**Background**

Field teams need to see by day and by night, and to carry a small, dense load such as batteries or tools to a place they cannot reach on foot. They need a reusable quadcopter with a gimbal camera, flown by radio from open ground.

**Goals**

- Carry 6 kg, up to 150 mm wide, 90 mm high and 180 mm long. The load must not slide at 1 g along the aircraft.
- Hover for 30 minutes without a load and 10 minutes with 6 kg.
- With 6 kg and a half-charged battery, give thrust of at least 1.25 times the weight.
- Show day and thermal pictures from 10 degrees above the horizon to straight down, and 90 degrees to each side, while the aircraft leans up to 25 degrees.
- Let the battery be changed by hand, without tools.

**Constraints**

- In flight, at most 900 mm square and 450 mm high. For carrying, within 550 mm square, with nothing removed and no tools.
- At most 6.5 kg ready to fly, without the load.
- A hard landing puts 300 N upward and 50 N sideways on one foot. On flat ground the camera stays at least 30 mm clear in every position.
- Dry weather, air up to 40 °C.
- Two radio antennas need a clear view round the aircraft.
- 300 aircraft a year. It is a middle-priced product: cost matters, but not before flight safety.
- The maker is a small aircraft workshop with machining, sheet cutting, printing, moulding and electronics assembly. Its suppliers offer castings, extrusions, pressings, composites, motors, cells and finishing.

**Design reasoning**

**What 6 kg asks of the rotors**

I set the empty mass at 5.3 kg. A first sum of the pieces comes nearer to 5.7 kg, so I size the power for 5.7 + 6 = 11.7 kg, or 28.7 N a rotor.

A 381 mm (15-inch) disc has 0.114 m². Ideal hover power is 28.7^1.5 / √(2 × 1.225 × 0.114) = 291 W. With a figure of merit of 0.65 and a drive efficiency of 0.8, four rotors draw 2.24 kW, or 78 A at 28.8 V.

Six rotors in a symmetrical ring inside 900 mm could be only about 281 mm across. Their total area would be a fifth smaller and the power about 11% higher. Four 17-inch rotors would just fit, at 893 mm. But torque for a given thrust grows with diameter, so full thrust would need 1.13 N m instead of 1.0 and a larger motor. Four 15-inch rotors stay.

The motors stand 290 mm from the centre. Neighbours are 410 mm apart, which leaves 29 mm between discs and a span of 791 mm.

**Motor and folding blades**

A bought 4320 outrunner at 350 rpm/V gives 0.027 N m an ampere: 1.0 N m at 37 A, lasting. At 7,500 rpm that is 785 W on the shaft and about 42 N of thrust. A laden hover needs about 0.7 N m. I take 50 N a rotor for the structure.

One-piece propellers would have to come off for carrying. Each of the three moulded PA6-GF30 blades therefore turns on its own pivot, 55 degrees back and 102 ahead, so all three can be bunched toward the body. The packed outline is then under 490 mm square, and the arms need no hinges. A curved washer presses on each eye with 20 N to hold the blade where it is put. A heel on the eye meets a rib of the hub when the motor starts, so I set the speed controller to start each motor with no more than 3.7 A, or 0.1 N m.

**Energy and 150 A**

Thirty minutes at 800 W (0.76 kW for 5.7 kg, and the electronics) need 400 Wh. The pack has eight 21700 cells in series and four in parallel: 18 Ah, 518 Wh, 2.24 kg of cells. At 150 A each cell gives 37.5 A of its 45 A. With three in parallel it would be 50 A, which is too much. Six in series would need 200 A for the same power.

Thrust goes with power to the 2/3. A 90 A plug would allow only (90/78)^(2/3) = 1.10 times the weight. I take a pair with 7 mm contacts for 150 A, 10 mm² leads and a 175 A fuse. The speed controller limits the pack's current to 150 A, and to 180 A for 10 s.

**Who gets the space under the body**

Load, camera and battery all want to be underneath. The load's seat is 112 mm above the ground. A 76 mm pack there would leave 36 mm for a load of 90 mm, so the pack goes on top and the camera ahead of the nose.

A printed key under the pack drops into a window in the cover and holds the pack about 14 mm clear of the discs. Two hook-and-loop straps hold it down.

The load is drawn up by a cinch strap against two rubber strips, 83.5 mm apart from middle to middle. Pulled to 100 N a side, the strap presses a 6 kg load upward with 200 − 59 = 141 N. At a friction of 0.6 the strips hold 85 N, or 1.4 g.

**Plates that also cool**

Two 2.5 mm plates stand 27 mm apart. Carbon laminate would be lighter, but the bottom plate must also carry heat away, so I laser-cut it from 6061, and the top plate with it. The speed controller and radio are screwed flat on the bottom plate and give it 37 W. Two extruded sinks underneath bring its conductance to an estimated 0.95 W/K in the rotors' wash, so it runs 39 K over the air: 79 °C on a 40 °C day. PETG softens near there. The nose bracket, antenna mast and strap bar are therefore printed in ASA.

**Arms sized by the landing**

The landing governs, not the thrust. The leg stands 214 mm from the centre and the root clamp ends at 104 mm, so 300 N gives 33 N m, and 50 N of drift along the arm, 145 mm below it, adds 7.3. In a 16 × 14 mm carbon tube that is 242 MPa; thrust gives 56 MPa. A 12 × 10 mm tube would see 459 MPa and be 2.5 times as flexible.

Milled 6061 clamp halves hold the root and a milled mount is pinched on the far end. A cross hole near each end of the tube sets the arm's length and stands the motor upright. The three phase leads run inside.

The leg's end stands directly in a recess of the mount, so the printed socket takes only side loads. At 50 N sideways the 12 mm leg tube sees 62 MPa at the socket's mouth.

**Keeping the picture still**

Three direct-drive motors turn the camera in yaw, roll and pitch. With the head balanced within 1 mm, weight asks an estimated 0.0012 N m at most; each motor gives 0.004 N m lasting and 0.008 at peak. Geared servos would bring play into the picture.

Pitch runs from 45 degrees up to 120 down, roll 45 each way and yaw 93 each way. A lean of 25 degrees needs 35 up and 115 down, and on the diagonal it takes 92.8 of yaw to look 90 to the side. Lugs stop each axis 3 degrees past its range, so the leads through the hollow shafts cannot wind up.

Four silicone balls isolate the gimbal, and ledges under it catch it if they tear. Toward the open front only its leads would then hold it, so a knotted 1.2 mm cord ties the lower damper plate to the upper one, which is screwed to the nose bracket. The cord has 3.8 mm of slack, and the dampers meet the ledges after 2.8 mm, so it does not pull on the picture. The gimbal's links are PA12, printed in powder: at 300 a year their ducts and motor seats do not justify moulds. The cameras sit on a finned aluminium chassis that slides in from behind.

**Antennas and plug on one mast**

The mast's 28 mm stem passes between the rear discs with about 14 mm on each side. Its fork carries two hinged antennas above the pack. It also holds the aircraft's half of the battery plug, with room for a finger.

**How it goes together**

1. Each arm is built complete with motor, mount and leg.
2. The bottom plate receives lower clamp halves, standoffs, sinks and electronics, then bracket, mast and strap bar.
3. The arms drop onto their dowels and the phase leads are plugged in.
4. The upper clamp halves and the gimbal follow, and every lead is connected while the bay is open.
5. Top plate, cover, antennas, pack and propellers come last.

Service in the bay means taking off the pack and cover; the boards can then be reached through windows in the top plate, which comes off to take one out. Machine screws that touch PETG or ASA have a nylon patch or a lock nut, because liquid thread lock would crack these plastics.

**Check against the brief**

- Load size: met. There is 112 mm of height for 90 and 167 mm between the strap's sides for 150, and a load 180 mm long clears the gimbal's sweep by 14 mm.
- No sliding at 1 g: 1.4 g by calculation; friction to be tested. A load under 78 mm long fits between the strips and bears on the sinks' fins; it needs a board on top, which isn't in the model yet.
- Hover of 30 minutes empty: met by calculation, using 400 of 518 Wh.
- Hover of 10 minutes with 6 kg: the charge lasts about 12 minutes by calculation, with a seventh left. But the 3.6 V of sag estimated below for 150 A means 146 W of heat at 78 A. In 10 minutes, at 1 kJ/kg K, that warms the cells by up to 39 K, to 79 °C on a 40 °C day. Such cells are commonly allowed 60 °C, so by this sum the goal is missed in any air above about 21 °C. The pack needs air between its cells, more cells or ones of lower resistance; to be worked out, then tested.
- Thrust at half charge: 29 V less 3.6 V of estimated sag, times 150 A, is 3.8 kW, or 1.42 times the weight. To be tested. It falls further as the pack empties.
- Camera angles: missed at the sides. The axes reach every angle, whichever way the aircraft leans. But at 90 degrees a front leg stands about 120 mm in front of the lens and hides some 5 degrees in the middle of the picture, so the pilot must turn the aircraft a little. In a steep lean toward the view, the front propellers also come into the picture. A longer nose bracket must carry the gimbal so far ahead that the front legs leave the sideways picture; the balance and the packed size then have to be worked out again. From there a front motor can stand near the middle of the picture in a steep lean toward the view; whether that and the propellers may show is a question for the buyer.
- Battery change by hand: met, with two hook-and-loop straps and one plug.
- Size in flight: met, 791 mm square of 900 and about 398 mm high of 450. Packed: under 490 mm of 550 with the nose bracket as drawn; to be worked out again with the longer one.
- Mass: met as drawn, 5.3 kg by estimate and 5.7 kg at the high end; to be weighed. The changes must fit in the 0.8 kg left to 6.5.
- Landing: to be tested, above all the arm's grip against 7.3 N m of twist. The tube's supplier must confirm its strength against the 242 MPa.
- Camera clearance: met, 40 mm at full roll for 30.
- Air at 40 °C: missed by the cells, as above. Plate temperature to be tested, with the strap bar loaded; the PETG cover and leg sockets also sit on warm aluminium and must be ASA if they soften.
- Antenna view: clear of the pack when level, as the whips start at 284 mm and the pack ends at 242. In a lean it can shade them; range to be tested there too, and 52 mm of height are left for a taller mast.
- Price: not costed; to be worked out with the suppliers before release.

Trade-offs I accept:

- Full power is for climbs and gusts. It would empty the pack in 7 minutes and overheat the cells sooner. A temperature sensor among the cells must warn the pilot to land in time and let the flight controller lower the current limit, but never below what 1.25 times the weight needs. A laden hover at 40 °C overheats them too, by the sum above, until the pack is changed. A plug for the sensor's leads, joined by hand along with the battery's, has to be worked out.
- The pack has no protection board, because one could cut the motors in flight. The flight controller watches its voltage instead.
- The plug is the only hard isolation. A hand on it is close to the rear propellers, so an arming switch must keep the speed controller's outputs off until people stand clear, and no fault in it may stop the motors in flight. Where it sits, and how its signal is locked once the motors run, have to be worked out. The model that follows has neither this switch, nor the sensor among the cells, nor the changed pack, nor the longer nose bracket, nor the board for short loads, and all five hold up its release.
- The plug housing's sizes must be checked against the bought part before the mast is released.
- The load can be released only by hand, on the ground.

design.py (build123d, millimetres) builds the pieces and their assembly, and ends with product, the parts list, where each made piece names the folder of its shop programs. Part 1 of 3:

FILE: design.py
"""The nose points to -y; left and right are as seen from the front."""
from itertools import product as pairs
from math import atan2, cos, degrees, hypot, radians, sin, tan

from build123d import *


# Layout
PROP_D = 381
MOTOR_R = 290  # centre of the aircraft to a motor's axis
LEG_R = MOTOR_R - 76
ARM_Z = 145  # arm axes above the floor
ARMS = {"front left": 225, "front right": 315, "rear right": 45, "rear left": 135}
SENSE = {"front left": 1, "front right": -1, "rear right": 1, "rear left": -1}  # 1 turns anticlockwise, seen from above
HUB_ANGLE = {"front left": 88, "front right": 80, "rear right": 50, "rear left": 14}
FOLDED = {"front left": (0, -2, 3), "front right": (11, 12, 4), "rear right": (-15, -15, -23), "rear left": (6, 9, 18)}  # each blade, off its radial line
M2_CLEAR, M3_CLEAR, M4_CLEAR, M3_WASHER = 2.4, 3.4, 4.5, 0.5
INSERT_D, INSERT_L, INSERT_HOLE = 4, 6, 8  # M3 heat-set insert
CLINCH_D, CLINCH_H, CLINCH_HOLE = 6.3, 1.5, 4.2  # M3 clinch nut

PLATE_T, PLATE_GAP = 2.5, 27
FLOOR_Z = ARM_Z - PLATE_GAP / 2  # upper face of the bottom plate
ROOF_Z = ARM_Z + PLATE_GAP / 2  # lower face of the top plate
BELLY_Z, DECK_Z = FLOOR_Z - PLATE_T, ROOF_Z + PLATE_T
EAR_R, EAR_W, EAR_SCREW_R = 106, 23, 98.5
BLOCK_SCREWS = [(x, y) for y in (-92, 92) for x in (-19, 19)]
POSTS = [(-52, 0), (52, 0), *pairs((-34, 34), (-74, 74))]
POST_D, POST_THREAD, POST_DRILL, POST_BREAK = 6, 8, 10.5, 0.3
TOP_WINDOWS = [(0, 0, 64, 60), (0, -61, 53, 42), (0, 64, 48, 38)]
BOTTOM_WINDOWS = [(0, -58, 24, 26)]  # lets air in under the regulator board; it leaves by the cover's vents
WINDOW_R = 5

# Heat sinks under the bottom plate, one on each side of the strap bar; their outer ribs are the seat of the load
SINK_L, SINK_BASE, SINK_H, SINK_FIN, SINK_FINS = 88, 2, 14, 1.2, (11, 18.8, 22.9, 27, 31.1)
SINK_RIB, SINK_RIB_T, SINK_RIB_H, SINK_TO, GRIP_T = 39, 2, 15, 44.5, 2

# Arm tube and root clamp
TUBE_D = 16
TUBE_WALL, TUBE_FROM, GROMMET_BORE, GROMMET_L = 1, 56, 11, 6
KEY_AT, KEY_HOLE = 11, 3.05  # a cross hole so far from each end of the tube sets the arm's length and stands the motor upright
KEY_D, KEY_L, KEY_SEAT = 3, 8, 2.98  # the dowel in the lower clamp half
CLAMP_FROM, CLAMP_L, CLAMP_GAP = 53, 51, 1
KEY_X = TUBE_FROM + KEY_AT - CLAMP_FROM
CLAMP_BLOCK_L, CLAMP_BLOCK_W, CLAMP_CORNER = 22, 29, 3
CLAMP_BOLTS = list(pairs((5, 17), (-11, 11)))
COLLAR_R, COLLAR_FLAT = 11, 10

# Motor mount; its origin lies on the motor's axis, level with the tube's
SLEEVE_FROM, SLEEVE_TO, SLEEVE_W, SLEEVE_TOP, SLEEVE_ROUND = -88, -31, 24, 15, 8
RAIL_W, RAIL_TOP, KEEL_W, KEEL_Z = 28, 3.5, 21, -11
MOUNT_BORE, BORE_TO, WIRE_BORE = TUBE_D + 0.1, -34, 13  # the bought tube slides in before it is pinched
TUBE_L = MOTOR_R + BORE_TO - TUBE_FROM
TABLE_D, TABLE_TOP, TABLE_T, TABLE_BLEND = 44, 2.5, 4, 7
GUSSET_TO, GUSSET_Z = -22, -6
WIRE_SLOT_L, WIRE_SLOT_R, SHAFT_HOLE = 14, 4.5, 13
LUG_FROM, LUG_TO, LUG_Z, LUG_ROUND = -53, -34, -16, 4
PINCH_X, PINCH_Z, SLIT = (-47.5, -39.5), -12, 1.2
SIGHT_X, SIGHT_D = -75, 14
KEY_SCREW_X, KEY_SCREW_Z, KEY_SCREW_ROOM = BORE_TO - KEY_AT, 12, 7  # a sunk screw, whose tip stands in the tube's cross hole
MOTOR_PCD = 30  # four M4, the usual face of a 43 mm outrunner
MOTOR_HOLES = [(MOTOR_PCD / 2 * cos(radians(a)), MOTOR_PCD / 2 * sin(radians(a))) for a in range(45, 360, 90)]

# Leg; the socket's origin lies on the leg's axis, level with the arm's
LEG_D, LEG_WALL = 12, 1
FOOT_D, FOOT_H = 22, 17
FOOT_FLOOR, FOOT_BORE = 6, 11.6  # stretched over the leg
LEG_PLUG_T, LEG_PLUG_L = 2, 8  # closes the tube: a landing of 300 N presses the rubber with 2.7 MPa
LEG_SEAT_D, LEG_TOP = 12.5, KEEL_Z + 1.5  # the leg's end stands in a recess of the mount's keel
LEG_L = ARM_Z + LEG_TOP - FOOT_FLOOR - LEG_PLUG_T
SADDLE_X, SADDLE_L, SADDLE_W = 2, 31, 52
FLANGE_TOP, FLANGE_T, STRIP_T, HEEL_W = RAIL_TOP - 0.5, 6, 2.5, 2
SOCKET_D, SOCKET_BORE, SOCKET_END = 20, LEG_D + 0.4, -36
SADDLE_FLANK = [(7, -21), (15, -12.5), (17, FLANGE_TOP - FLANGE_T)]  # half width and height; it flares from the socket round the mount's keel to the flange
LEG_SCREW_X, LEG_SCREW_Y, NUT_POCKET = (-6, 10), 20, 2.4

# Motor; its origin is the middle of its mounting face
MOTOR_Z = ARM_Z + TABLE_TOP
BELL_D, BELL_FROM, BELL_SEAM, BELL_TOP, BELL_FACE = 57, 3.5, 25.5, 32, 32.5
STATOR_D, STATOR_H, STATOR_Z, STATOR_BORE = 43, 20, 7, 18  # size 4320
SLOTS, POLES, AIR_GAP, MAGNET_T, TOOTH_W = 12, 14, 0.4, 3, 4.4
COIL_ENDS = [(12.3, 6.2), (19.5, 9.4)]  # radius and width; each coil widens with its slots
RELIEF_D, RELIEF_TO = 51.8, 5  # the flux ring is relieved where it runs round the base
SHAFT_D, SHAFT_TOP, SHAFT_THREAD = 6, 51, 11
BEARING_D, BEARING_W, BEARING_Z = 15, 5, (1.5, 22)  # 696
SHOULDER_D, SHOULDER_T, SHAFT_PRESS = 8.4, 1.5, 0.02  # the bell is pressed on the shaft down to a shoulder, which takes the nut's pull and stands on the upper bearing
SHOULDER_Z = BEARING_Z[1] + BEARING_W

# Folding propeller; the hub's origin is the middle of its seat on the bell
PIVOT_R, PIVOT_D, LOBE_R, SPOKE_W = 17.5, 5, 6.5, 8
HUB_T, HUB_BOSS_D, HUB_BORE, HUB_PLATE_T, HUB_SCREW_R = 2.5, 12, 6.05, 2, 9.5
EYE_D, EYE_T = 15, 4.5
STOP_RIB_W, STOP_RIB_TO, STOP_RIB_BLEND, HEEL_REACH = 4, 9.6, 2.5, 10.2  # a heel on each eye meets a rib of the hub when the motor starts
WASHER_D, WASHER_T, WASHER_FREE, WASHER_STRIP = 11, 0.5, 0.9, 0.25  # fitted and free height: 20 N on the eye
HUB_H = HUB_T + EYE_T + WASHER_T
PIVOTS = [(PIVOT_R * cos(radians(a)), PIVOT_R * sin(radians(a))) for a in (0, 120, 240)]
HUB_SCREWS = [(HUB_SCREW_R * cos(radians(a)), HUB_SCREW_R * sin(radians(a))) for a in (60, 180, 300)]
BLADE_EDGE, BLADE_CAMBER = 0.8, 0.035
# radius, leading edge, trailing edge, pitch angle, thickness, height of mid-chord, thickness of the edges; the neck keeps the eye's full section
BLADE_ROOT = [(21, 6.3, -6.3, 0, 4.4, 0, 3.8), (27, 6.9, -8.4, 2, 4.4, -0.1, 3.4), (33, 8.4, -12.6, 13, 4.3, -0.9, 2.2), (39, 10.2, -17, 22, 3.9, -1.8, 1.2),
              (45, 11.5, -21, 25, 3.5, -2.5, BLADE_EDGE)]
BLADE_SPAN = [BLADE_ROOT[-1], *[(*row, BLADE_EDGE) for row in ((68, 12.5, -18.4, 21, 3.2, -1.9), (91, 12.1, -16, 17, 2.8, -1.3), (114, 11.2, -13.7, 14, 2.4, -0.8),
                                                               (137, 10.2, -11.5, 12, 2.1, -0.4), (160, 9.1, -9.3, 10.5, 1.8, -0.2), (183, 7.8, -7.2, 9, 1.5, -0.1))]]
BLADE_TIP = [BLADE_SPAN[-1], (187, 6.6, -6.8, 9, 1.4, -0.2, BLADE_EDGE), (PROP_D / 2, 3, -6.5, 9, 1.3, -0.4, BLADE_EDGE)]
FOLD_BACK, FOLD_AHEAD = 55, 102  # until the heel meets its rib, or the blade the next blade

# Body cover
COVER_T, SKIRT_T, SKIRT_Z, WAIST = 3, 2, 131, 62
COVER_TOP = DECK_Z + COVER_T
NOSE_W = 47
VENT_Y, VENT_W, VENT_Z = range(-24, 25, 8), 3, (137, 150)

# Battery; its origin is the middle of its underside
PAD_T = 2
PACK_Z = COVER_TOP + PAD_T
PACK_W, PACK_H, PACK_END, PACK_END_W, PACK_SIDE, PACK_BULGE, PACK_EDGE = 128, 76, 85, 78, 38, 7, 5
FILM, FOAM_T, LINK_T, HOLDER_H = 0.4, 2, 0.5, 5
PATCH = (67, 53, 36.5)  # the sleeve's open end: width, height, height of its middle
CELL_D, CELL_L, CELL_PITCH, CAP_BUTTON = 21.5, 70.2, 22.7, (9, 0.4)  # the largest size of a 4.5 Ah 21700
CELL_RING = (21, 10)  # fish paper between each plus end's rim and its link
CELL_Z = FILM + FOAM_T + LINK_T
FRONT_CELLS = [((k - (n - 1) / 2) * CELL_PITCH, -CELL_PITCH * (0.5 + (3 - row) * sin(radians(60)))) for row, n in enumerate((3, 4, 5, 4)) for k in range(n)]
CELLS = FRONT_CELLS + [(-x, -y) for x, y in FRONT_CELLS]
GROUPS = [(0, 1, 2, 6), (3, 4, 5, 7), (8, 9, 10, 11), (12, 13, 14, 15)]  # cells in parallel; the rear half repeats them, turned round
PLUS_UP = [(n < 16) == (n % 16 in GROUPS[0] + GROUPS[2]) for n in range(len(CELLS))]
LINK_W, TERMINAL = 11, (50.5, -48)
TAB_W, TAP_HOLE, TAPS = 4, 3, [(-50.5, -48), (-50, -6)]  # where the balance wires are soldered to the links
CELL_SEAT, LEAD_HOLE = CELL_D + 0.2, 7.5  # the seat is a 21700 cell's
LEAD_HOLES, TAP_HOLES = ([(s * x, s * y) for x, y in spots for s in (1, -1)] for spots in ([TERMINAL], TAPS))
REAR_PAD_W, REAR_PAD_Y = 42, 83.2
FUSE_X, FUSE_BODY, FUSE_L, FUSE_PITCH = 58.5, (8, 16, 12), 41, 30  # MIDI size
LINKS = {"end": [*[CELLS[k] for k in (0, 2, 6)], TERMINAL, CELLS[2]], "outer": [CELLS[k] for k in (7, 3, 0, 2, 6, 3)], "second": [CELLS[k] for k in (11, 7, 3, 5, 10)],
         "inner": [CELLS[k] for k in (8, 11, 15, 12, 8)], "middle": [CELLS[k] for k in (12, 15, 28, 31, 12)]}  # the run of each strip
STRAP_W, STRAP_T, STRAP_Y = 25, 1.6, 16.5
STRAP_ENDS = {"front": (1, 207), "rear": (21, 226)}  # x of the tail's tip, height of the buckle
BUCKLE_WIRE, BUCKLE_H = 1.6, 14
BUCKLE_X = -PACK_W / 2 - STRAP_T - BUCKLE_WIRE / 2
PACK_KEY, PACK_KEY_H, PACK_KEY_PLAY = (50, 36), 6, 0.5  # a block under the pack drops into the deck and keeps it clear of the propellers
PLUG_Y, PLUG_Z, PLUG_W, PLUG_T = 112, 223, 21, 10.5  # the pack's half, with a finger's room before and behind its ribs
CONTACT_D, CONTACT_X, CONTACT_GRIP, CONTACT_L = 7, 5.5, 12, 25  # bullet contacts of the AS150's diameter, for 150 A
SHROUD_WALL, SHROUD_PLAY, SHROUD_H = 1.2, 0.1, 20  # the aircraft's half goes round the pack's, which stops on its floor
SHROUD_W = PLUG_W + 2 * (SHROUD_PLAY + SHROUD_WALL)
PLUG_FLANGE, PLUG_SCREWS, CRADLE_W, CRADLE_H = (42, 13.5, 2.5), [(-17, 0), (17, 0)], 44, 12  # the aircraft's half is a panel type
MAIN_LEAD_D = 6.5  # 10 mm2 of copper in silicone for 200 C
BALANCE_SIZE, KEEPER_T = (24.8, 4.1, 7.5), 5  # JST XH, nine ways
BALANCE_PLUG = (0, PACK_END + PACK_BULGE + 4.5, PACK_Z + 6)  # parked outside the pack's rear end

# Cargo strap
BAR_L, BAR_W, BAR_T, BAR_END_L, BAR_END_H = 186, 20, 12, 19, 15
BAR_END_Y = (-15.5, 20)
PIN_X, PIN_Z, PIN_D, PIN_L, WEB_W, WEB_T = 87, 119, 4, 28, 20, 1.5
PIN_SCREW_D, PIN_SCREW_L, PIN_SCREW_PILOT = 2.9, 13, 2.3  # crosses the hole behind each pin
PIN_SCREW_Y = (PIN_L + PIN_SCREW_D) / 2 + 0.3
SLING_Z = 40  # where the slack strap takes the load

# Antennas
MAST_Y, MAST_T, MAST_W = 126, 14, 28
ANTENNA_X, ANTENNA_Z, ANTENNA_LEAN = 41, 255, 30
SMA_D, SMA_PITCH, SMA_WALL = 6.35, 0.706, 3  # SMA, 1/4-36
SMA_DROP = SMA_WALL + 10  # the socket goes into the mast so far below its place
SMA_POCKET = [(4.25, -SMA_WALL), (4.25, -5), (4.7, -7), (4.7, -5 - SMA_DROP), (2.5, -10 - SMA_DROP)]  # half width and height; it narrows to the hexagon's flats
KNUCKLE_Z, ANTENNA_D, ANTENNA_L = 34, 12.5, 162

# Electronics
SPACER_H = 3.5
STACK = list(pairs((-15.25, 15.25), (-15.25, 15.25)))  # the 30.5 mm stack pattern
BOARD_Z, BOARD_T = FLOOR_Z + SPACER_H, 1.6
ESC_W, ESC_L, ESC_H = 56, 58, 8
ESC_TOP, NUT_H = FLOOR_Z + ESC_H, 2.4  # the speed controller and the radio are screwed flat on the bottom plate, with thermal paste
BULLET_D, BULLET_L, BULLET_CAP = 4, 5, 6  # the phase leads' plugs
FC_GROMMET_D, FC_HOLE, FC_FLANGE = 6, 4, 1.7  # a silicone spool in each hole keeps the flight controller off its screws and nuts; the flanges as squeezed
FC_Z = ESC_TOP + NUT_H + FC_FLANGE
REG_W, REG_L, REG_Y, REG_CORNER = 50, 52, -57.5, 2
REG_HOLES = list(pairs((-21, 21), (-22, 22)))
REG_PLUGS = {"battery": (-11, 22), "controller": (-11.5, -22), "gimbal": (0, -22), "radio": (11.5, -22)}
REG_PLUG_H = {"battery": 7, "controller": 4.2, "gimbal": 4.5, "radio": 6}  # JST XH, GH, ZH and PH: no plug fits another's socket
RADIO_Y, RADIO_SIZE, RADIO_HOLES = 67, (44, 30, 13), list(pairs((-18, 18), (-11, 11)))
CAP_D, CAP_L, CAP_PITCH, CAP_BASE, CAP_Y = 10, 12.5, 10.4, 2.5, 40.5

# Gimbal; its links have their origin in the middle of the camera head
YAW_Y, HEAD_Y, HEAD_Z = -149, -156, 70
CANOPY_Z, CANOPY_W, CANOPY_FROM, CANOPY_TO, CHEEK_TO, CHEEK_Z = 140, 59, -126, -174, -163.5, 116
UPPER_PLATE, LOWER_PLATE, DAMPER_PLATE_T, UPPER_PLATE_Z, DAMPER_H = (52, 44), (50, 42), 1.5, 134, 9
LOWER_PLATE_Z = UPPER_PLATE_Z - DAMPER_H - DAMPER_PLATE_T
DAMPERS, DAMPER_NECK = list(pairs((-20, 20), (-14, 14))), 5.5
CORD_D, CORD_HOLE, CORD_KNOT_D, CORD_KNOT_H, CORD_AT = 1.2, 1.6, 4, 1.2, (20, 0)  # between two dampers; its knots are no higher than their lips
CANOPY_SCREWS = list(pairs((-11, 11), (-17, 17)))
GIMBAL_BOARD_SCREWS, GIMBAL_BOARD_GAP, GIMBAL_SOCKET_R = [(0, -15.5), (0, 15.5)], 3, 8
SERVO_D, SERVO_L, SERVO_BORE, SERVO_SCREW, SERVO_ROOM, SERVO_WALL = 17, 12, 3, 5, 18, 2.5
BUSH_D, BUSH_BORE = 4.9, 3.2  # lines the plate's hole for the leads
YAW_D, POD_D, POD_FROM, POD_TO, YOKE_H, YOKE_Y = 24, 23, 23, 31, 14, 27
YAW_FACE = LOWER_PLATE_Z - SERVO_WALL - SERVO_L - HEAD_Z  # the faces that the three rotors drive
ROLL_FACE, PITCH_FACE = 32.5, 15.5
GIMBAL_RANGE = {"yaw": (-93, 93), "roll": (-45, 45), "pitch": (-45, 120)}  # pitch: 10 up to 90 down against the horizon, and the aircraft's tilt on top
STOP_R, STOP_H, STOP_ARC, STOP_PLAY, OVERRUN = (8.9, 10.1), 3, 45, 0.5, 3  # stop lugs, and the degrees that their tracks run on past the range
YOKE_SPLIT, YOKE_SCREWS = -13, [(30, -3.5), (30, 3.5)]
HEAD_ROWS = [(-18, 32, 37, 9), (-11, 37, 41.5, 11.5), (-4, 40, 44, 13), (4, 40, 45, 14), (11, 38.5, 43.5, 14), (17, 33, 37, 13), (22, 18, 21, 8)]  # y, width, height, corner
COLLAR_X, BEARING_SEAT, BEARING_FLOAT, AXLE_L = POD_FROM - 0.5, BEARING_D + 0.04, 0.8, 12  # a 696 bearing's outer ring floats in this seat
DUCT_SLIT = 2  # the ducts are open along their length, so that leads are laid in with their plugs on
AXLE_FROM = BEARING_W - COLLAR_X - AXLE_L
HEAD_WALL, FACE_SIZE, FACE_T, LENS_Z = 1.6, (27, 32, 7), 3, 8.5
BEZEL_W, BEZEL_T = 2, 1.6
FACE_Y = HEAD_ROWS[0][0] + 2.5  # the ledge that the face lies on
CORE_L, CORE_Z, CHIP_PAD = 17, 14.3, (11, 0.5, 11)  # the cameras' backs and outer faces; the pad on the video processor
HEAD_FINS, HEAD_FIN, HEAD_FIN_GAP, HEAD_SINK_R = 7, 1.2, 2, 25.5  # the finned chassis of the cameras
HEAD_SINK_Y, HEAD_SINK_BASE, HEAD_SINK_REACH, HEAD_SINK_Z = FACE_Y + CORE_L + 4.7, 4, -8, CORE_Z + 1.5
HEAD_SINK_W = HEAD_FINS * HEAD_FIN + (HEAD_FINS - 1) * HEAD_FIN_GAP
HEAD_SINK_SCREWS, HEAD_SINK_THREAD = [(x, HEAD_SINK_Y + HEAD_SINK_BASE / 2) for x in (-4.5, 4.5)], 4.5  # from below

LOW = (Align.CENTER, Align.CENTER, Align.MIN)
HIGH = (Align.CENTER, Align.CENTER, Align.MAX)
CUT = Mode.SUBTRACT


def outline(corners, plane=Plane.XY):
    """A closed sketch through corners (x, y) or (x, y, radius)."""
    if sum(a[0] * b[1] - b[0] * a[1] for a, b in zip(corners, [*corners[1:], corners[0]])) < 0:
        corners = corners[::-1]
    with BuildSketch(plane) as sketch:
        Polygon(*[c[:2] for c in corners], align=None)
        for x, y, *radius in corners:
            if radius and radius[0]:
                fillet(sketch.vertices().sort_by_distance((x, y, 0))[0], radius[0])
    return sketch.sketch


def both_sides(half):
    """The corners of the half at +x, and their mirror images."""
    return [*half, *[(-c[0], *c[1:]) for c in half[::-1]]]


def all_round(quarter):
    """The corners of the front right quarter, mirrored to all four."""
    return both_sides([*quarter, *[(c[0], -c[1], *c[2:]) for c in quarter[::-1]]])


def beside_arm(angle, r, side=0):
    """The point r along an arm and side to the left of it."""
    a = radians(angle)
    return r * cos(a) - side * sin(a), r * sin(a) + side * cos(a)


def level(z):
    return Plane.XY.offset(z)


def across(y):
    """An upright plane at y, with x and z as its axes; it extrudes toward the nose."""
    return Plane.XZ.offset(-y)


def ring(outer, bore, height):
    with BuildPart() as part:
        Cylinder(outer / 2, height, align=LOW)
        Cylinder(bore / 2, height, align=LOW, mode=CUT)
    return part.part


# ---------------------------------------------------------------- frame

ROOT_BOLTS = [beside_arm(a, CLAMP_FROM + x, y) for a in ARMS.values() for x, y in CLAMP_BOLTS]
EAR_SCREWS = [beside_arm(a, EAR_SCREW_R) for a in ARMS.values()]
REG_SCREWS = [(x, y + REG_Y) for x, y in REG_HOLES]
RADIO_SCREWS = [(x, y + RADIO_Y) for x, y in RADIO_HOLES]
TOP_HOLES = [*ROOT_BOLTS, *EAR_SCREWS, *POSTS, *BLOCK_SCREWS]
SINK_SCREWS = [(x, -y) for x, y in REG_SCREWS if y > -SINK_TO]  # the front sink shares the regulator's screws, the rear one has its own
SINK_HOLES = [*[(x, y) for x, y in STACK if y > 0], *SINK_SCREWS]
BOTTOM_HOLES = [*TOP_HOLES, *STACK, *REG_SCREWS, *RADIO_SCREWS, *SINK_SCREWS]


def plate_outline():
    ear = [(*beside_arm(-45, r, side * EAR_W / 2), radius) for r, side, radius in ((97, -1, 2), (EAR_R, -1, 3), (EAR_R, 1, 3), (89, 1, 10))]
    return outline(all_round([(12, -88, 2), (12, -98, 2), (NOSE_W / 2, -98, 2), (NOSE_W / 2, -89.5, 2), *ear, (63.5, -45, 10), (WAIST - 2.5, -34, 10)]))


def window(x, y, width, length):
    with BuildSketch() as sketch:
        with Locations((x, y)):
            RectangleRounded(width, length, WINDOW_R)
    return sketch.sketch


def centre_plate(holes, windows):
    with BuildPart() as part:
        extrude(plate_outline(), PLATE_T)
        for w in windows:
            extrude(window(*w), PLATE_T, mode=CUT)
        with Locations(*holes):
            Cylinder(M3_CLEAR / 2, PLATE_T, align=LOW, mode=CUT)
    return part.part


def make_bottom_plate():
    return centre_plate(BOTTOM_HOLES, BOTTOM_WINDOWS)


def make_top_plate():
    return centre_plate(TOP_HOLES, TOP_WINDOWS)


def sink_section():
    """The corners (y, z) of the extruded profile; the two wide gaps take the screws' heads."""
    fins = [c for y in SINK_FINS for c in ((y, -SINK_BASE), (y, -SINK_H), (y + SINK_FIN, -SINK_H), (y + SINK_FIN, -SINK_BASE))]
    back, sole = SINK_RIB + SINK_RIB_T, SINK_RIB_T - SINK_RIB_H
    return [(SINK_FINS[0], 0), *fins[1:], (SINK_RIB, -SINK_BASE), (SINK_RIB, -SINK_RIB_H), (SINK_TO, -SINK_RIB_H), (SINK_TO, sole), (back, sole), (back, 0)]


def make_heat_sink():
    """Its origin lies under the middle of the bottom plate; its fins run across the aircraft, open to both sides"""
    with BuildPart() as part:
        extrude(outline(sink_section(), Plane.YZ), SINK_L / 2, both=True)
        with Locations(*SINK_HOLES):
            Cylinder(M3_CLEAR / 2, SINK_BASE, align=HIGH, mode=CUT)
    return part.part


def make_grip_strip():
    """The strap draws the load up against two of these"""
    with BuildPart() as part:
        with BuildSketch():
            RectangleRounded(SINK_L, SINK_TO - SINK_RIB, 1)
        extrude(amount=GRIP_T)
    return part.part


def make_standoff():
    with BuildPart() as part:
        Cylinder(POST_D / 2, PLATE_GAP, align=LOW)
        chamfer(part.edges().filter_by(GeomType.CIRCLE), POST_BREAK)
        for end in (Plane.XY, Plane((0, 0, PLATE_GAP), z_dir=(0, 0, -1))):
            with Locations(end):
                Cylinder(1.5, POST_THREAD, align=LOW, mode=CUT)
                Cylinder(1.25, POST_DRILL, align=LOW, mode=CUT)
    return part.part


def clamp_plan():
    w, r = CLAMP_BLOCK_W / 2, CLAMP_CORNER
    return outline([(0, -w, r), (CLAMP_L, -w), (CLAMP_L, w), (0, w, r)])


def collar_section(plane=Plane.XY):
    """A round collar that rises to a flat seat for the plate."""
    foot, top = CLAMP_GAP / 2, PLATE_GAP / 2
    with BuildSketch(plane) as sketch:
        with BuildLine():
            side = CenterArc((0, 0), COLLAR_R, 0, 48)
            Polyline(side @ 1, (COLLAR_FLAT / 2, top), (0, top), (0, 0), side @ 0)
        make_face()
        mirror(about=Plane.YZ)
        Rectangle(3 * COLLAR_R, 2 * foot, mode=CUT)
    return sketch.sketch


def make_root_clamp():
    """Half of a split clamp; the bore is the 16 mm tube's."""
    with BuildPart() as part:
        extrude(Pos(0, 0, CLAMP_GAP / 2) * clamp_plan(), (PLATE_GAP - CLAMP_GAP) / 2)
        split(bisect_by=Plane.YZ.offset(CLAMP_BLOCK_L), keep=Keep.BOTTOM)
        extrude(collar_section(Plane.YZ.offset(CLAMP_BLOCK_L)), CLAMP_L - CLAMP_BLOCK_L, dir=(1, 0, 0))
        with Locations(Plane.YZ):
            Cylinder(TUBE_D / 2, CLAMP_L, align=LOW, mode=CUT)
        with Locations(*CLAMP_BOLTS):
            Cylinder(M3_CLEAR / 2, PLATE_GAP, mode=CUT)
        with Locations((EAR_SCREW_R - CLAMP_FROM, 0)):
            Cylinder(1.5, PLATE_GAP, mode=CUT)
        with Locations((KEY_X, 0)):
            Cylinder(KEY_SEAT / 2, PLATE_GAP, mode=CUT)
    return part.part


def make_arm_tube():
    with BuildPart() as part:
        add(ring(TUBE_D, TUBE_D - 2 * TUBE_WALL, TUBE_L))
        with Locations((0, 0, KEY_AT), (0, 0, TUBE_L - KEY_AT)):
            Cylinder(KEY_HOLE / 2, 2 * TUBE_D, rotation=(0, 90, 0), mode=CUT)
    return part.part


def make_tube_grommet():
    """Keeps the phase leads off the tube's cut end"""
    bore, grip = GROMMET_BORE / 2, 1.03 * (TUBE_D / 2 - TUBE_WALL)
    with BuildPart() as part:
        revolve(outline([(bore, -1.5, 0.6), (TUBE_D / 2 - 0.3, -1.5), (TUBE_D / 2 - 0.3, 0), (grip, 0), (grip, GROMMET_L - 1), (grip - 0.6, GROMMET_L), (bore, GROMMET_L)], Plane.XZ), Axis.Z)
    return part.part


def make_leg_tube():
    return ring(LEG_D, LEG_D - 2 * LEG_WALL, LEG_L)


def make_leg_plug():
    """Its origin lies on the tube's end"""
    r, bore = LEG_D / 2, LEG_D / 2 - LEG_WALL + 0.02
    with BuildPart() as part:
        revolve(outline([(0, -LEG_PLUG_T), (r, -LEG_PLUG_T, 0.8), (r, 0), (bore, 0), (bore, LEG_PLUG_L - 1), (bore - 0.5, LEG_PLUG_L), (3.5, LEG_PLUG_L), (3.5, 1), (0, 1)], Plane.XZ), Axis.Z)
    return part.part


def mount_plan():
    with BuildSketch() as sketch:
        Circle(TABLE_D / 2)
        Rectangle(-SLEEVE_FROM, RAIL_W, align=(Align.MAX, Align.CENTER))
        fillet(sketch.vertices().filter_by_position(Axis.X, -TABLE_D / 2, 0), TABLE_BLEND)
    return sketch.sketch


def wire_slot():
    with BuildSketch() as sketch:
        with Locations((SLEEVE_TO + WIRE_SLOT_L / 2, 0)):
            RectangleRounded(WIRE_SLOT_L, WIRE_BORE + 1, WIRE_SLOT_R)
    return sketch.sketch


def make_motor_mount():
    start = (Align.MIN, Align.CENTER, Align.MIN)
    length, under = SLEEVE_TO - SLEEVE_FROM, TABLE_TOP - TABLE_T
    with BuildPart() as part:
        extrude(Pos(0, 0, under) * mount_plan(), TABLE_T)
        with Locations((SLEEVE_FROM, 0, under)):
            Box(length, RAIL_W, RAIL_TOP - under, align=start)
            Box(length, SLEEVE_W, SLEEVE_TOP - under, align=start)
        fillet(part.edges().filter_by(Axis.X).group_by(Axis.Z)[-1], SLEEVE_ROUND)
        for x0, x1, z in ((SLEEVE_FROM, GUSSET_TO, GUSSET_Z), (SLEEVE_FROM, SLEEVE_TO, KEEL_Z), (LUG_FROM, LUG_TO, LUG_Z)):
            with Locations((x0, 0, z)):
                Box(x1 - x0, KEEL_W, under - z, align=start)
        fillet(part.edges().filter_by(Axis.Y).group_by(Axis.Z)[0], LUG_ROUND)
        extrude(wire_slot(), SLEEVE_TOP, both=True, mode=CUT)
        with Locations(Plane.YZ.offset(SLEEVE_FROM)):
            Cylinder(MOUNT_BORE / 2, BORE_TO - SLEEVE_FROM, align=LOW, mode=CUT)
            Cylinder(WIRE_BORE / 2, length + WIRE_SLOT_R, align=LOW, mode=CUT)
            Cone(MOUNT_BORE / 2 + 0.4, MOUNT_BORE / 2, 0.4, align=LOW, mode=CUT)
        with Locations((SIGHT_X, 0)):
            Cylinder(SIGHT_D / 2, SLEEVE_TOP, align=LOW, mode=CUT)
        with Locations((KEY_SCREW_X, 0, KEY_SCREW_Z)):
            Cylinder(KEY_SCREW_ROOM / 2, SLEEVE_TOP, align=LOW, mode=CUT)
            Cylinder(1.5, KEY_SCREW_Z, align=HIGH, mode=CUT)
        with Locations((LEG_R - MOTOR_R, 0, LEG_TOP)):
            Cylinder(LEG_SEAT_D / 2, LEG_TOP - KEEL_Z, align=HIGH, mode=CUT)
        with Locations(*MOTOR_HOLES):
            Cylinder(M4_CLEAR / 2, 3 * TABLE_T, mode=CUT)
        Cylinder(SHAFT_HOLE / 2, 3 * TABLE_T, mode=CUT)
        with Locations((SLEEVE_FROM, 0, LUG_Z)):
            Box(length, SLIT, GUSSET_Z - LUG_Z, align=start, mode=CUT)
        with Locations(Plane.XZ), Locations(*[(x, PINCH_Z) for x in PINCH_X]):
            Cylinder(1.5, KEEL_W, mode=CUT)
            Cylinder(M3_CLEAR / 2, KEEL_W, align=LOW, mode=CUT)
    return part.part


LEG_SCREWS = list(pairs(LEG_SCREW_X, (-LEG_SCREW_Y, LEG_SCREW_Y)))


def make_leg_socket():
    under, keel = FLANGE_TOP - FLANGE_T, KEEL_Z - 3
    with BuildPart() as part:
        with BuildSketch(level(under)):
            with Locations((SADDLE_X, 0)):
                RectangleRounded(SADDLE_L, SADDLE_W, 2)
        extrude(amount=RAIL_TOP - under)
        with Locations((SADDLE_X, 0, FLANGE_TOP)):  # leaves a heel under each clamp strip
            Box(SADDLE_L, SADDLE_W - 2 * HEEL_W, RAIL_TOP - FLANGE_TOP, align=LOW, mode=CUT)
        cradle = outline(both_sides(SADDLE_FLANK), Plane.YZ.offset(SADDLE_X))
        extrude(cradle, SADDLE_L / 2, both=True)
        with Locations((0, 0, SOCKET_END)):
            Cylinder(SOCKET_D / 2, keel - SOCKET_END, align=LOW)
        with Locations((0, 0, keel)):
            Cone(SOCKET_D / 2 - 0.5, SOCKET_D / 2 + 0.9, 7, align=HIGH)
        front, back = SADDLE_X - SADDLE_L / 2, SADDLE_X + SADDLE_L / 2
        rib = outline([(front, keel), (front, SOCKET_END + 2), (front + 2, SOCKET_END), (7, SOCKET_END), (back, keel)], Plane.XZ)
        extrude(rib, 4, both=True)
        for width, z in ((KEEL_W + 0.4, KEEL_Z), (RAIL_W + 0.4, TABLE_TOP - TABLE_T - 0.3)):
            with Locations((0, 0, z)):
                Box(2 * SADDLE_L, width, 20, align=LOW, mode=CUT)
        Cylinder(SOCKET_BORE / 2, -SOCKET_END, align=HIGH, mode=CUT)
        with Locations((0, 0, SOCKET_END)):
            Cone(SOCKET_BORE / 2 + 0.6, SOCKET_BORE / 2, 0.6, align=LOW, mode=CUT)
        with Locations(*LEG_SCREWS):
            Cylinder(M3_CLEAR / 2, 2 * FLANGE_T, mode=CUT)
        with BuildSketch(level(under)):  # trapped nuts
            with Locations(*LEG_SCREWS):
                RegularPolygon(2.85, 6, major_radius=False)
        extrude(amount=NUT_POCKET, mode=CUT)
    return part.part


def make_clamp_strip():
    """A toe clamp: it bears on a rail of the motor mount and on a heel of the socket; its origin lies between its screws."""
    inner, outer = SLEEVE_W / 2 + 0.4 - LEG_SCREW_Y, SADDLE_W / 2 - LEG_SCREW_Y
    with BuildPart() as part:
        extrude(outline([(-SADDLE_L / 2, inner, 0.5), (SADDLE_L / 2, inner, 0.5), (SADDLE_L / 2, outer, 2), (-SADDLE_L / 2, outer, 2)]), STRIP_T)
        with Locations(*[(x - SADDLE_X, 0) for x in LEG_SCREW_X]):
            Cylinder(M3_CLEAR / 2, STRIP_T, align=LOW, mode=CUT)
    return part.part


def make_foot():
    r, bore = FOOT_D / 2, FOOT_BORE / 2
    with BuildPart() as part:
        revolve(outline([(0, 0), (r - 2, 0, 1), (r, 2.5, 1), (r, FOOT_H, 0.6), (bore + 0.6, FOOT_H), (bore, FOOT_H - 0.6), (bore, FOOT_FLOOR), (0, FOOT_FLOOR)], Plane.XZ), Axis.Z)
    return part.part


def key_plan(grow=0.0):
    with BuildSketch() as sketch:
        RectangleRounded(PACK_KEY[0] + 2 * grow, PACK_KEY[1] + 2 * grow, 4 + grow)
    return sketch.sketch


def make_body_cover():
    """A hood with faceted skirts; its origin lies under the middle of its deck."""
    facets = [(26, -95), (30, -90), (60.5, -79.5), (79.5, -60.5), (67, -44), (WAIST, -33)]
    depth = DECK_Z - SKIRT_Z
    with BuildPart() as part:
        walls = outline(all_round(facets))
        extrude(walls, -depth)
        extrude(offset(walls, -SKIRT_T, kind=Kind.INTERSECTION, mode=Mode.PRIVATE), -depth, mode=CUT)
        Box(NOSE_W + 0.8, 220, depth, align=HIGH, mode=CUT)
        with PolarLocations(EAR_R - 5, 4, 45):
            Box(30, EAR_W + 1, depth, align=HIGH, mode=CUT)
        extrude(outline(all_round([(11, -91), (15, -100), (25, -100, 1), *facets])), COVER_T)
        extrude(key_plan(PACK_KEY_PLAY), COVER_T, mode=CUT)
        with Locations(*EAR_SCREWS):
            Cylinder(4, COVER_T, align=LOW, mode=CUT)
        with Locations(*BLOCK_SCREWS):
            Cylinder(M3_CLEAR / 2, COVER_T, align=LOW, mode=CUT)
        with Locations(*ROOT_BOLTS):  # under the pack
            Cylinder(3.3, COVER_T, align=LOW, mode=CUT)
        with Locations(*POSTS):  # room for screw heads
            Cylinder(3.3, 2, align=LOW, mode=CUT)
        with Locations((0, -STRAP_Y, 0.3 - PLATE_T), (0, STRAP_Y, 0.3 - PLATE_T)):  # strap slots
            Box(3 * WAIST, STRAP_W + 1.5, STRAP_T + 1, align=HIGH, mode=CUT)
        with Locations(*[(0, y, VENT_Z[0] - DECK_Z) for y in VENT_Y]):
            Box(3 * WAIST, VENT_W, VENT_Z[1] - VENT_Z[0], align=LOW, mode=CUT)
    return part.part


def insert_holes(screws):
    """Blind holes for heat-set inserts, from both plates."""
    with BuildPart() as part:
        with Locations(*[(x, y, z) for x, y in screws for z in (FLOOR_Z, ROOF_Z - INSERT_HOLE)]):
            Cylinder(INSERT_D / 2, INSERT_HOLE, align=LOW)
    return part.part


def make_nose_bracket():
    """Stands between the plates and carries the gimbal under a canopy, with two ledges to catch it."""
    neck = [(-85, FLOOR_Z), (-85, ROOF_Z), (-98, ROOF_Z), (-106, 154, 1), (-106, 147), (-110, 144), (CANOPY_FROM, CANOPY_Z - 2), (CANOPY_FROM, FLOOR_Z - 6), (-104, FLOOR_Z)]
    half, wall, seat = CANOPY_W / 2, 2.5, UPPER_PLATE_Z + DAMPER_PLATE_T
    with BuildPart() as part:
        extrude(outline(neck, Plane.YZ), NOSE_W / 2, both=True)
        roof = both_sides([(NOSE_W / 2, CANOPY_TO, 1.5), (NOSE_W / 2, CHEEK_TO), (half, CHEEK_TO), (half, CANOPY_FROM + 1, 1)])
        extrude(outline(roof, level(CANOPY_Z)), -wall)
        with Locations((0, CANOPY_TO, seat)):
            Box(30, CANOPY_FROM - CANOPY_TO, CANOPY_Z - seat, align=(Align.CENTER, Align.MIN, Align.MIN))
        for s in (-1, 1):
            cheek = [(s * half, CANOPY_Z - wall), (s * half, CHEEK_Z), (s * 15, CHEEK_Z), (s * 15, CHEEK_Z + 3.5), (s * (half - wall), CHEEK_Z + 3.5), (s * (half - wall), CANOPY_Z - wall)]
            extrude(outline(cheek, across(CANOPY_FROM)), CANOPY_FROM - CHEEK_TO)
            extrude(outline([(s * 15, CHEEK_TO), (s * 15, CANOPY_TO, 2), (s * 24, CANOPY_TO, 2), (s * 24, CHEEK_TO)], level(CHEEK_Z)), 3.5)
        with Locations((0, CANOPY_FROM, FLOOR_Z - 6)):
            Box(CANOPY_W, 3, CANOPY_Z - FLOOR_Z + 6 - wall, align=(Align.CENTER, Align.MIN, Align.MIN))
        harness = [(-84, 135), (-84, 150), (-102, 150), (-107, 145), (-110, 150), (CANOPY_FROM + 2, 150), (CANOPY_FROM + 2, 135), (CANOPY_FROM - 2, 135), (CANOPY_FROM - 2, 129), (-112, 132)]
        extrude(outline(harness, Plane.YZ), 14, both=True, mode=CUT)
        for z in (CANOPY_Z, CHEEK_Z + 3.5):  # bevels along the canopy's brow and the ledges' tips
            extrude(outline([(CANOPY_TO, z - 1.2), (CANOPY_TO + 1.2, z), (CANOPY_TO, z)], Plane.YZ), half, both=True, mode=CUT)
        add(insert_holes(BLOCK_SCREWS[:2]), mode=CUT)
        with Locations(*[(x, y + YAW_Y, CANOPY_Z) for x, y in CANOPY_SCREWS]):
            CounterBoreHole(M3_CLEAR / 2, 3.2, 2, CANOPY_Z - seat)
    return part.part


def antenna_seat(side):
    return Pos(side * ANTENNA_X, MAST_Y, ANTENNA_Z) * Rot(0, side * ANTENNA_LEAN, 0)


def make_antenna_mast():
    """A fork on a narrow stem that passes between the rear discs; it also holds the aircraft's half of the battery plug."""
    dx, dz = 7 * cos(radians(ANTENNA_LEAN)), 7 * sin(radians(ANTENNA_LEAN))
    shelf = PLUG_Z - PLUG_FLANGE[2]
    fork = [(MAST_W / 2, FLOOR_Z), (MAST_W / 2, 198, 6), (CRADLE_W / 2, shelf - CRADLE_H), (CRADLE_W / 2, 224, 3), (26, 228), (42.5, 237), (48, 248), (ANTENNA_X + dx, ANTENNA_Z - dz),
            (ANTENNA_X - dx, ANTENNA_Z + dz), (32, 257), (28, 247, 4), (18, 242, 6), (16, 232, 2)]
    front, back = MAST_Y - MAST_T / 2, MAST_Y + MAST_T / 2
    with BuildPart() as part:
        extrude(outline(both_sides(fork), across(back)), MAST_T)
        chamfer(part.faces().sort_by(Axis.Y)[0].edges().filter_by(lambda e: e.center().Z > 225.5), 0.8)
        with Locations((-22, back, 244), (22, back, 244)):  # a small lug on each shoulder
            Box(4, 4, 5, align=(Align.CENTER, Align.MAX, Align.CENTER))
        foot = both_sides([(NOSE_W / 2, 85), (NOSE_W / 2, 100), (MAST_W / 2, front + 1)])
        extrude(outline(foot, level(FLOOR_Z)), PLATE_GAP)
        with Locations((0, front, shelf)):  # plug cradle, open to the front, so that the plug goes in with its leads on
            Box(CRADLE_W, 2 * (front - PLUG_Y), CRADLE_H, align=(Align.CENTER, Align.MAX, Align.MAX))
            Box(SHROUD_W + 0.6, 2 * (front - PLUG_Y), CRADLE_H, align=(Align.CENTER, Align.MAX, Align.MAX), mode=CUT)
        with Locations(*[(x, y + PLUG_Y, shelf) for x, y in PLUG_SCREWS]):
            Cylinder(INSERT_D / 2, INSERT_HOLE, align=HIGH, mode=CUT)
        with Locations(across(back)), Locations((0, PLUG_Z + 13)):  # room for a finger behind the plug
            Cylinder(9, MAST_T, align=LOW, mode=CUT)
        with Locations((0, 84, FLOOR_Z + 4)):  # way for the battery leads
            Box(22, front - 84, PLATE_GAP, align=(Align.CENTER, Align.MIN, Align.MIN), mode=CUT)
        for s in (-1, 1):
            with Locations(antenna_seat(s)):  # the socket goes in from behind on its lead, is pushed up through a closed hole, and is held by its flats
                Cylinder(SMA_D / 2 + 0.25, SMA_WALL, align=HIGH, mode=CUT)
            extrude(antenna_seat(s) * outline(both_sides(SMA_POCKET), across(MAST_T / 2)), MAST_T / 2 + 4.9, mode=CUT)
            groove = [(s * 3, 137), (s * 9, 137), (s * 9, 219), (s * 33, 238), (s * 38, 246), (s * 34, 248), (s * 30, 241), (s * 17.5, 230), (s * 3, 221)]  # for the coaxial lead
            extrude(outline(groove, across(back)), MAST_T / 2 + 2, mode=CUT)
        with Locations((0, front - 1, 137)):
            Box(18, MAST_T + 1, 16, align=(Align.CENTER, Align.MIN, Align.MIN), mode=CUT)
        add(insert_holes(BLOCK_SCREWS[2:]), mode=CUT)
    return part.part


def make_strap_bar():
    """Carries the cargo strap on two pins, each in a blind hole behind a screw; its origin lies under the middle of the bottom plate."""
    pin, (front, back) = PIN_Z - BELLY_Z, BAR_END_Y
    with BuildPart() as part:
        Box(BAR_L, BAR_W, BAR_T, align=HIGH)
        with Locations((0, (front + back) / 2)), GridLocations(BAR_L - BAR_END_L, 0, 2, 1):
            Box(BAR_END_L, back - front, BAR_END_H, align=HIGH)
        chamfer(part.edges().filter_by(Axis.Y).group_by(Axis.Z)[-1], 1.5)
        with Locations((-PIN_X - 2, 0, pin + 5), (PIN_X + 2, 0, pin + 5)):
            Box(14, WEB_W + 0.6, BAR_END_H, align=HIGH, mode=CUT)
        with Locations(across(back)), Locations((-PIN_X, pin), (PIN_X, pin)):
            Cylinder(PIN_D / 2 + 0.15, back + PIN_L / 2, align=LOW, mode=CUT)
        with Locations(*[Plane((s * BAR_L / 2, PIN_SCREW_Y, pin), z_dir=(s, 0, 0)) for s in (-1, 1)]):
            Cylinder(PIN_SCREW_PILOT / 2, PIN_SCREW_L + 1.5, align=HIGH, mode=CUT)
        with Locations(*POSTS[:2]):
            Cylinder(M3_CLEAR / 2, BAR_T, align=HIGH, mode=CUT)
        with Locations((0, 0, -2.5)):  # lightening pocket
            Box(70, BAR_W - 6, BAR_T, align=HIGH, mode=CUT)
    return part.part

def make_cargo_strap():
    """A hook-and-loop cinch strap, hanging slack. Its eye is sewn round the right pin; it passes under the load, turns on the left pin,
    and comes back to close on itself. Its free end is pulled tight, and peeled open, by hand."""
    r, inner = (PIN_D + WEB_T) / 2, SLING_Z - WEB_T / 2
    flap = [(PIN_X + r, PIN_Z), (PIN_X + r, 112), (PIN_X + r - 0.6, 92)]
    under_load = [(PIN_X - r, PIN_Z), (PIN_X - r, 116), (88.3, 105), (88.3, 95.4), (75.5, 71.3), (54, 57), (32, 43.5), (12, inner), (-12, inner), (-32, 44), (-53.5, 60.5), (-71.5, 78.5),
                  (r - PIN_X, 100), (r - PIN_X, PIN_Z)]
    back_again = [(-PIN_X - r, PIN_Z), (-PIN_X - r, 95), (-76.5, 70.5), (-55.5, 51.5), (-32, 34), (-12, 30), (12, 30), (32, 34), (55.5, 51.5), (76.5, 70.5), (90.3, 95), (90.8, 102), (97.2, 109.5), (96.7, 120)]
    pull_tab = [(-PIN_X - r - 0.5, 99), (-PIN_X - r - 0.8, 102), (-97.2, 109.5), (-96.7, 120)]
    with BuildPart() as part:
        for run, bend in ((flap, 10), (under_load, 12), (back_again, 10), (pull_tab, 5)):
            with BuildSketch(Plane.XZ):
                with BuildLine():
                    FilletPolyline(*run, radius=bend)
                trace(line_width=WEB_T)
            extrude(amount=WEB_W / 2, both=True)
        with BuildSketch(Plane.XZ):
            with Locations((-PIN_X, PIN_Z), (PIN_X, PIN_Z)):
                Circle(r + WEB_T / 2)
                Circle(PIN_D / 2, mode=CUT)
                Rectangle(4 * r, 2 * r, align=(Align.CENTER, Align.MAX), mode=CUT)
        extrude(amount=WEB_W / 2, both=True)
    return part.part


# ---------------------------------------------------------------- motor, a bought unit

def make_motor_base():
    top = STATOR_Z + STATOR_H
    with BuildPart() as part:
        revolve(outline([(0, 0), (23.5, 0), (25, 1.2), (25, 4), (10.5, 4), (10.5, STATOR_Z), (STATOR_BORE / 2, STATOR_Z), (STATOR_BORE / 2, top), (0, top)], Plane.XZ), Axis.Z)
        Cylinder(BEARING_D / 2 - 1, top, align=LOW, mode=CUT)
        Cylinder(BEARING_D / 2, BEARING_Z[0] + BEARING_W, align=LOW, mode=CUT)
        with Locations((0, 0, BEARING_Z[1])):
            Cylinder(BEARING_D / 2, BEARING_W, align=LOW, mode=CUT)
        with Locations(*MOTOR_HOLES):
            Cylinder(2, 4, align=LOW, mode=CUT)
        with BuildSketch():  # vents; the leads leave by the one toward the arm
            with PolarLocations(19.5, 4):
                SlotOverall(14, 7, rotation=90)
        extrude(amount=4, mode=CUT)
    return part.part


def make_stator():
    """Laminated core"""
    with BuildPart() as part:
        with BuildSketch():
            Circle(STATOR_D / 2)
            Circle(STATOR_D / 2 - 1.3, mode=CUT)
            with PolarLocations(STATOR_D / 2, SLOTS, 180 / SLOTS):
                Rectangle(4, 2, mode=CUT)
            with PolarLocations(15.7, SLOTS):
                Rectangle(10, TOOTH_W)
            Circle(11.5)
            Circle(STATOR_BORE / 2, mode=CUT)
        extrude(amount=STATOR_H)
    return part.part


def make_winding():
    """Twelve coils of eight turns, and the ring that joins them in delta; its origin is the stator's"""
    with BuildPart() as coil:
        for r, width in COIL_ENDS:
            with BuildSketch(Plane.YZ.offset(r)):
                with Locations((0, STATOR_H / 2)):
                    RectangleRounded(width, STATOR_H + 4.4, 2)
        loft(ruled=True)
        Box(STATOR_D, TOOTH_W, STATOR_H, align=LOW, mode=CUT)
    with BuildPart() as part:
        with PolarLocations(0, SLOTS):
            add(coil.part)
        with Locations((0, 0, -2.5)):
            add(ring(40, 36, 1.5))
    return part.part


MAGNET_R = STATOR_D / 2 + AIR_GAP


def make_magnet_set():
    """Fourteen arc magnets on their spacing ring; its origin is the stator's"""
    with BuildPart() as part:
        add(ring(2 * (MAGNET_R + MAGNET_T), 2 * MAGNET_R, STATOR_H))
        with Locations((0, 0, 1)), PolarLocations(MAGNET_R + MAGNET_T / 2, POLES):
            Box(2 * MAGNET_T, 2, STATOR_H, align=LOW, mode=CUT)
    return part.part


def make_flux_ring():
    r, bore = BELL_D / 2, MAGNET_R + MAGNET_T
    relief = [(bore, RELIEF_TO), (RELIEF_D / 2, RELIEF_TO), (RELIEF_D / 2, BELL_FROM)]
    grooves = [p for z in (6.2, 8.4, 10.6) for p in ((r, z - 0.4), (r - 0.5, z - 0.4), (r - 0.5, z + 0.4), (r, z + 0.4))]
    with BuildPart() as part:
        revolve(outline([*relief, (r - 1, BELL_FROM), (r, BELL_FROM + 1), *grooves, (r, BELL_SEAM), (r - 1.2, BELL_SEAM), (r - 1.2, BELL_SEAM + 2), (bore, BELL_SEAM + 2)], Plane.XZ), Axis.Z)
    return part.part


def make_bell_cap():
    r, bore, recess, seat, under = BELL_D / 2, (SHAFT_D - SHAFT_PRESS) / 2, SHOULDER_D / 2 + 0.1, SHOULDER_Z + SHOULDER_T, SHOULDER_Z + 0.6
    section = [(bore, seat), (recess, seat), (recess, under), (11.8, under), (11.8, BELL_TOP - 2), (r - 3.5, BELL_TOP - 2), (r - 2.6, BELL_SEAM + 2),
               (r - 1.2, BELL_SEAM + 2), (r - 1.2, BELL_SEAM), (r - 0.2, BELL_SEAM), (r, BELL_SEAM + 0.2), (r, BELL_TOP - 3.2), (r - 2.2, BELL_TOP - 0.8), (r - 4, BELL_TOP),
               (13, BELL_TOP), (12.5, BELL_FACE), (bore, BELL_FACE)]
    with BuildPart() as part:
        revolve(outline(section, Plane.XZ), Axis.Z)
        with BuildSketch(level(BELL_TOP + 1)):
            for a in range(0, 360, 60):
                with BuildLine(mode=Mode.PRIVATE) as arc:
                    CenterArc((0, 0), 20.5, a + 18, 24)
                SlotArc(arc.wire(), 6)
        extrude(amount=-4, mode=CUT)
        with Locations(*[(x, y, BELL_FACE) for x, y in HUB_SCREWS]):
            Cylinder(1.5, 6, align=HIGH, mode=CUT)
    return part.part


def make_motor_shaft():
    r = SHAFT_D / 2
    with BuildPart() as part:
        revolve(outline([(0, -0.7), (r, -0.7), (r, 0.25), (2.5, 0.25), (2.5, 1), (r, 1), (r, SHAFT_TOP - 0.6), (r - 0.6, SHAFT_TOP), (0, SHAFT_TOP)], Plane.XZ), Axis.Z)
        with Locations((0, 0, SHOULDER_Z)):
            Cylinder(SHOULDER_D / 2, SHOULDER_T, align=LOW)
    return part.part


def make_shaft_clip():
    with BuildPart() as part:
        add(ring(11, 5, 0.7))
        Box(6, 4.2, 2, align=(Align.MIN, Align.CENTER, Align.CENTER), mode=CUT)
    return part.part


def make_shaft_washer():
    return ring(8.5, SHAFT_D, 0.5)


def make_inner_ring():
    return ring(8.9, SHAFT_D, BEARING_W)


def make_outer_ring():
    return ring(BEARING_D, 9, BEARING_W)


# ---------------------------------------------------------------- propeller

def spider(centre_d):
    """Three spokes that end in lobes round the blades' pivots."""
    with BuildSketch() as sketch:
        Circle(centre_d / 2)
        with PolarLocations(PIVOT_R / 2, 3):
            Rectangle(PIVOT_R, SPOKE_W)
        with Locations(*PIVOTS):
            Circle(LOBE_R)
        fillet(sketch.vertices().filter_by(lambda v: hypot(v.X, v.Y) < PIVOT_R), 1.5)
    return sketch.sketch


def hub_outline():
    with BuildSketch() as sketch:
        Circle(HUB_SCREW_R + 4)
        with Locations(*PIVOTS):
            Circle(LOBE_R)
        fillet(sketch.vertices().filter_by(lambda v: abs(hypot(v.X, v.Y) - HUB_SCREW_R - 4) < 0.01), 3.5)
    return sketch.sketch


def hub_boss():
    """The boss round the shaft, with a stop rib toward each pivot."""
    with BuildSketch() as sketch:
        Circle(HUB_BOSS_D / 2)
        with PolarLocations(STOP_RIB_TO / 2, 3):
            Rectangle(STOP_RIB_TO, STOP_RIB_W)
        fillet(sketch.vertices().filter_by(lambda v: hypot(v.X, v.Y) < HUB_BOSS_D / 2 + 0.01), STOP_RIB_BLEND)
    return sketch.sketch


def make_hub():
    with BuildPart() as part:
        extrude(hub_outline(), HUB_T)
        extrude(hub_boss(), HUB_H)
        with Locations(*PIVOTS):
            Cylinder(PIVOT_D / 2, HUB_H, align=LOW)
            Cylinder(1.5, HUB_H, align=LOW, mode=CUT)
        with Locations(*HUB_SCREWS):
            Cylinder(M3_CLEAR / 2, HUB_T, align=LOW, mode=CUT)
        Cylinder(HUB_BORE / 2, HUB_H, align=LOW, mode=CUT)
        chamfer(part.edges().filter_by(GeomType.CIRCLE).filter_by(lambda e: abs(e.radius - HUB_BORE / 2) < 0.01), 0.3)
    return part.part


def make_hub_plate():
    with BuildPart() as part:
        extrude(spider(HUB_BOSS_D + 1), HUB_PLATE_T)
        with Locations(*PIVOTS):
            Cylinder(M3_CLEAR / 2, HUB_PLATE_T, align=LOW, mode=CUT)
        Cylinder(SHAFT_D / 2 + 0.2, HUB_PLATE_T, align=LOW, mode=CUT)
    return part.part


def blade_curve(row, skin):
    """Points along a section from its leading edge: the back (skin 1), the face (-1) or the camber line (0)."""
    r, lead, trail, angle, thick, height, edge = row
    chord, points = lead - trail, []
    for u in (0, 0.06, 0.18, 0.35, 0.55, 0.78, 1):
        swell = sin(radians(180 * u ** 0.66)) * (thick - edge) + edge
        camber = 4 * u * (1 - u) * BLADE_CAMBER * chord * min(angle / 15, 1)
        points.append(Vector(r - PIVOT_R, lead - u * chord, height + (0.5 - u) * chord * tan(radians(angle)) + camber + skin * swell / 2))
    return points


def make_blade_ccw():
    """A twisted blade of about 7 inches' pitch; its origin is the middle of its eye. Blades are weighed, and fitted in threes that match within 0.02 g."""
    def section(row):
        back, face = blade_curve(row, 1), blade_curve(row, -1)[::-1]
        steps = list(range(len(back)))
        return Face(Wire([Edge.make_spline(back, parameters=steps), Edge.make_line(back[-1], face[0]), Edge.make_spline(face, parameters=steps), Edge.make_line(face[-1], back[0])]))

    with BuildPart() as part:
        for rows in (BLADE_ROOT, BLADE_SPAN, BLADE_TIP):
            loft([section(row) for row in rows])
        revolve(outline([(0, -EYE_T / 2), (EYE_D / 2 - 0.1, -EYE_T / 2), (EYE_D / 2, 0), (EYE_D / 2 - 0.1, EYE_T / 2), (0, EYE_T / 2)], Plane.YZ), Axis.Z)
        heel = outline([(-4, -STOP_RIB_W / 2), (-HEEL_REACH, -STOP_RIB_W / 2), (-9, -5.2), (-1.5, -6.8)])  # as it lies against its rib
        extrude(Rot(0, 0, FOLD_BACK) * heel, EYE_T / 2 - 0.1, both=True, taper=2)
        Cylinder(PIVOT_D / 2 + 0.1, EYE_T, mode=CUT)
    return part.part


def make_blade_cw():
    with BuildPart() as part:
        add(mirror(make_blade_ccw(), about=Plane.XZ, mode=Mode.PRIVATE))
    return part.part


def make_prop_nut():
    with BuildPart() as part:
        Cone(6.5, 5.6, 1.3, align=LOW)
        with BuildSketch():
            RegularPolygon(4.5, 6, major_radius=False)
        extrude(amount=4.2)
        Cylinder(4.3, 5.6, align=LOW)
        Cylinder(SHAFT_D / 2, 6, align=LOW, mode=CUT)
    return part.part


# ---------------------------------------------------------------- battery

def pack_plan(inset=0.0):
    half = [(PACK_END_W / 2, -PACK_END, 7), (PACK_W / 2, -PACK_SIDE, 12), (PACK_W / 2, PACK_SIDE, 12), (PACK_END_W / 2, PACK_END - 2, 10), (16, PACK_END + PACK_BULGE, 30)]
    plan = outline(both_sides(half))
    return offset(plan, -inset, mode=Mode.PRIVATE) if inset else plan


def make_pack_sleeve():
    """Shrink film, open at both ends."""
    with BuildPart() as room:
        extrude(Pos(0, 0, FILM) * pack_plan(FILM), PACK_H - 2 * FILM)
        fillet(room.faces().filter_by(Axis.Z).edges(), PACK_EDGE - FILM)
    with BuildPart() as part:
        extrude(pack_plan(), PACK_H)
        fillet(part.faces().filter_by(Axis.Z).edges(), PACK_EDGE)
        add(room.part, mode=CUT)
        with BuildSketch(across(3 - PACK_END)):
            with Locations((0, PATCH[2])):
                Ellipse(PATCH[0] / 2, PATCH[1] / 2)
        extrude(amount=4, mode=CUT)
        with BuildSketch(across(PACK_END + PACK_BULGE + 1)):  # the leads leave here
            with Locations((0, PATCH[2] + 8)):
                Ellipse(PATCH[0] / 2 - 6, PATCH[1] / 2 - 4)
        extrude(amount=12, mode=CUT)
    return part.part


def make_cell():
    with BuildPart() as part:
        Cylinder(CELL_D / 2, CELL_L - CAP_BUTTON[1], align=LOW)
        Cylinder(CAP_BUTTON[0] / 2, CELL_L, align=LOW)
    return part.part


def make_cell_ring():
    return ring(*CELL_RING, CAP_BUTTON[1])


def make_pack_key():
    """Bonded under the sleeve"""
    with BuildPart() as part:
        extrude(key_plan(), -PACK_KEY_H)
        chamfer(part.faces().sort_by(Axis.Z)[0].edges(), 1.5)
    return part.part


def make_plug_keeper():
    """A rubber eye on the pack's rear end; the balance plug is pushed into it for flight"""
    with BuildPart() as part:
        with BuildSketch():
            with Locations((0, BALANCE_PLUG[1] - 0.5)):
                RectangleRounded(BALANCE_SIZE[0] + 6, BALANCE_SIZE[1] + 7, 1)
            add(pack_plan(), mode=CUT)
            with Locations(BALANCE_PLUG[:2]):
                Rectangle(BALANCE_SIZE[0], BALANCE_SIZE[1] - 0.4, mode=CUT)
        extrude(amount=KEEPER_T)
    return part.part
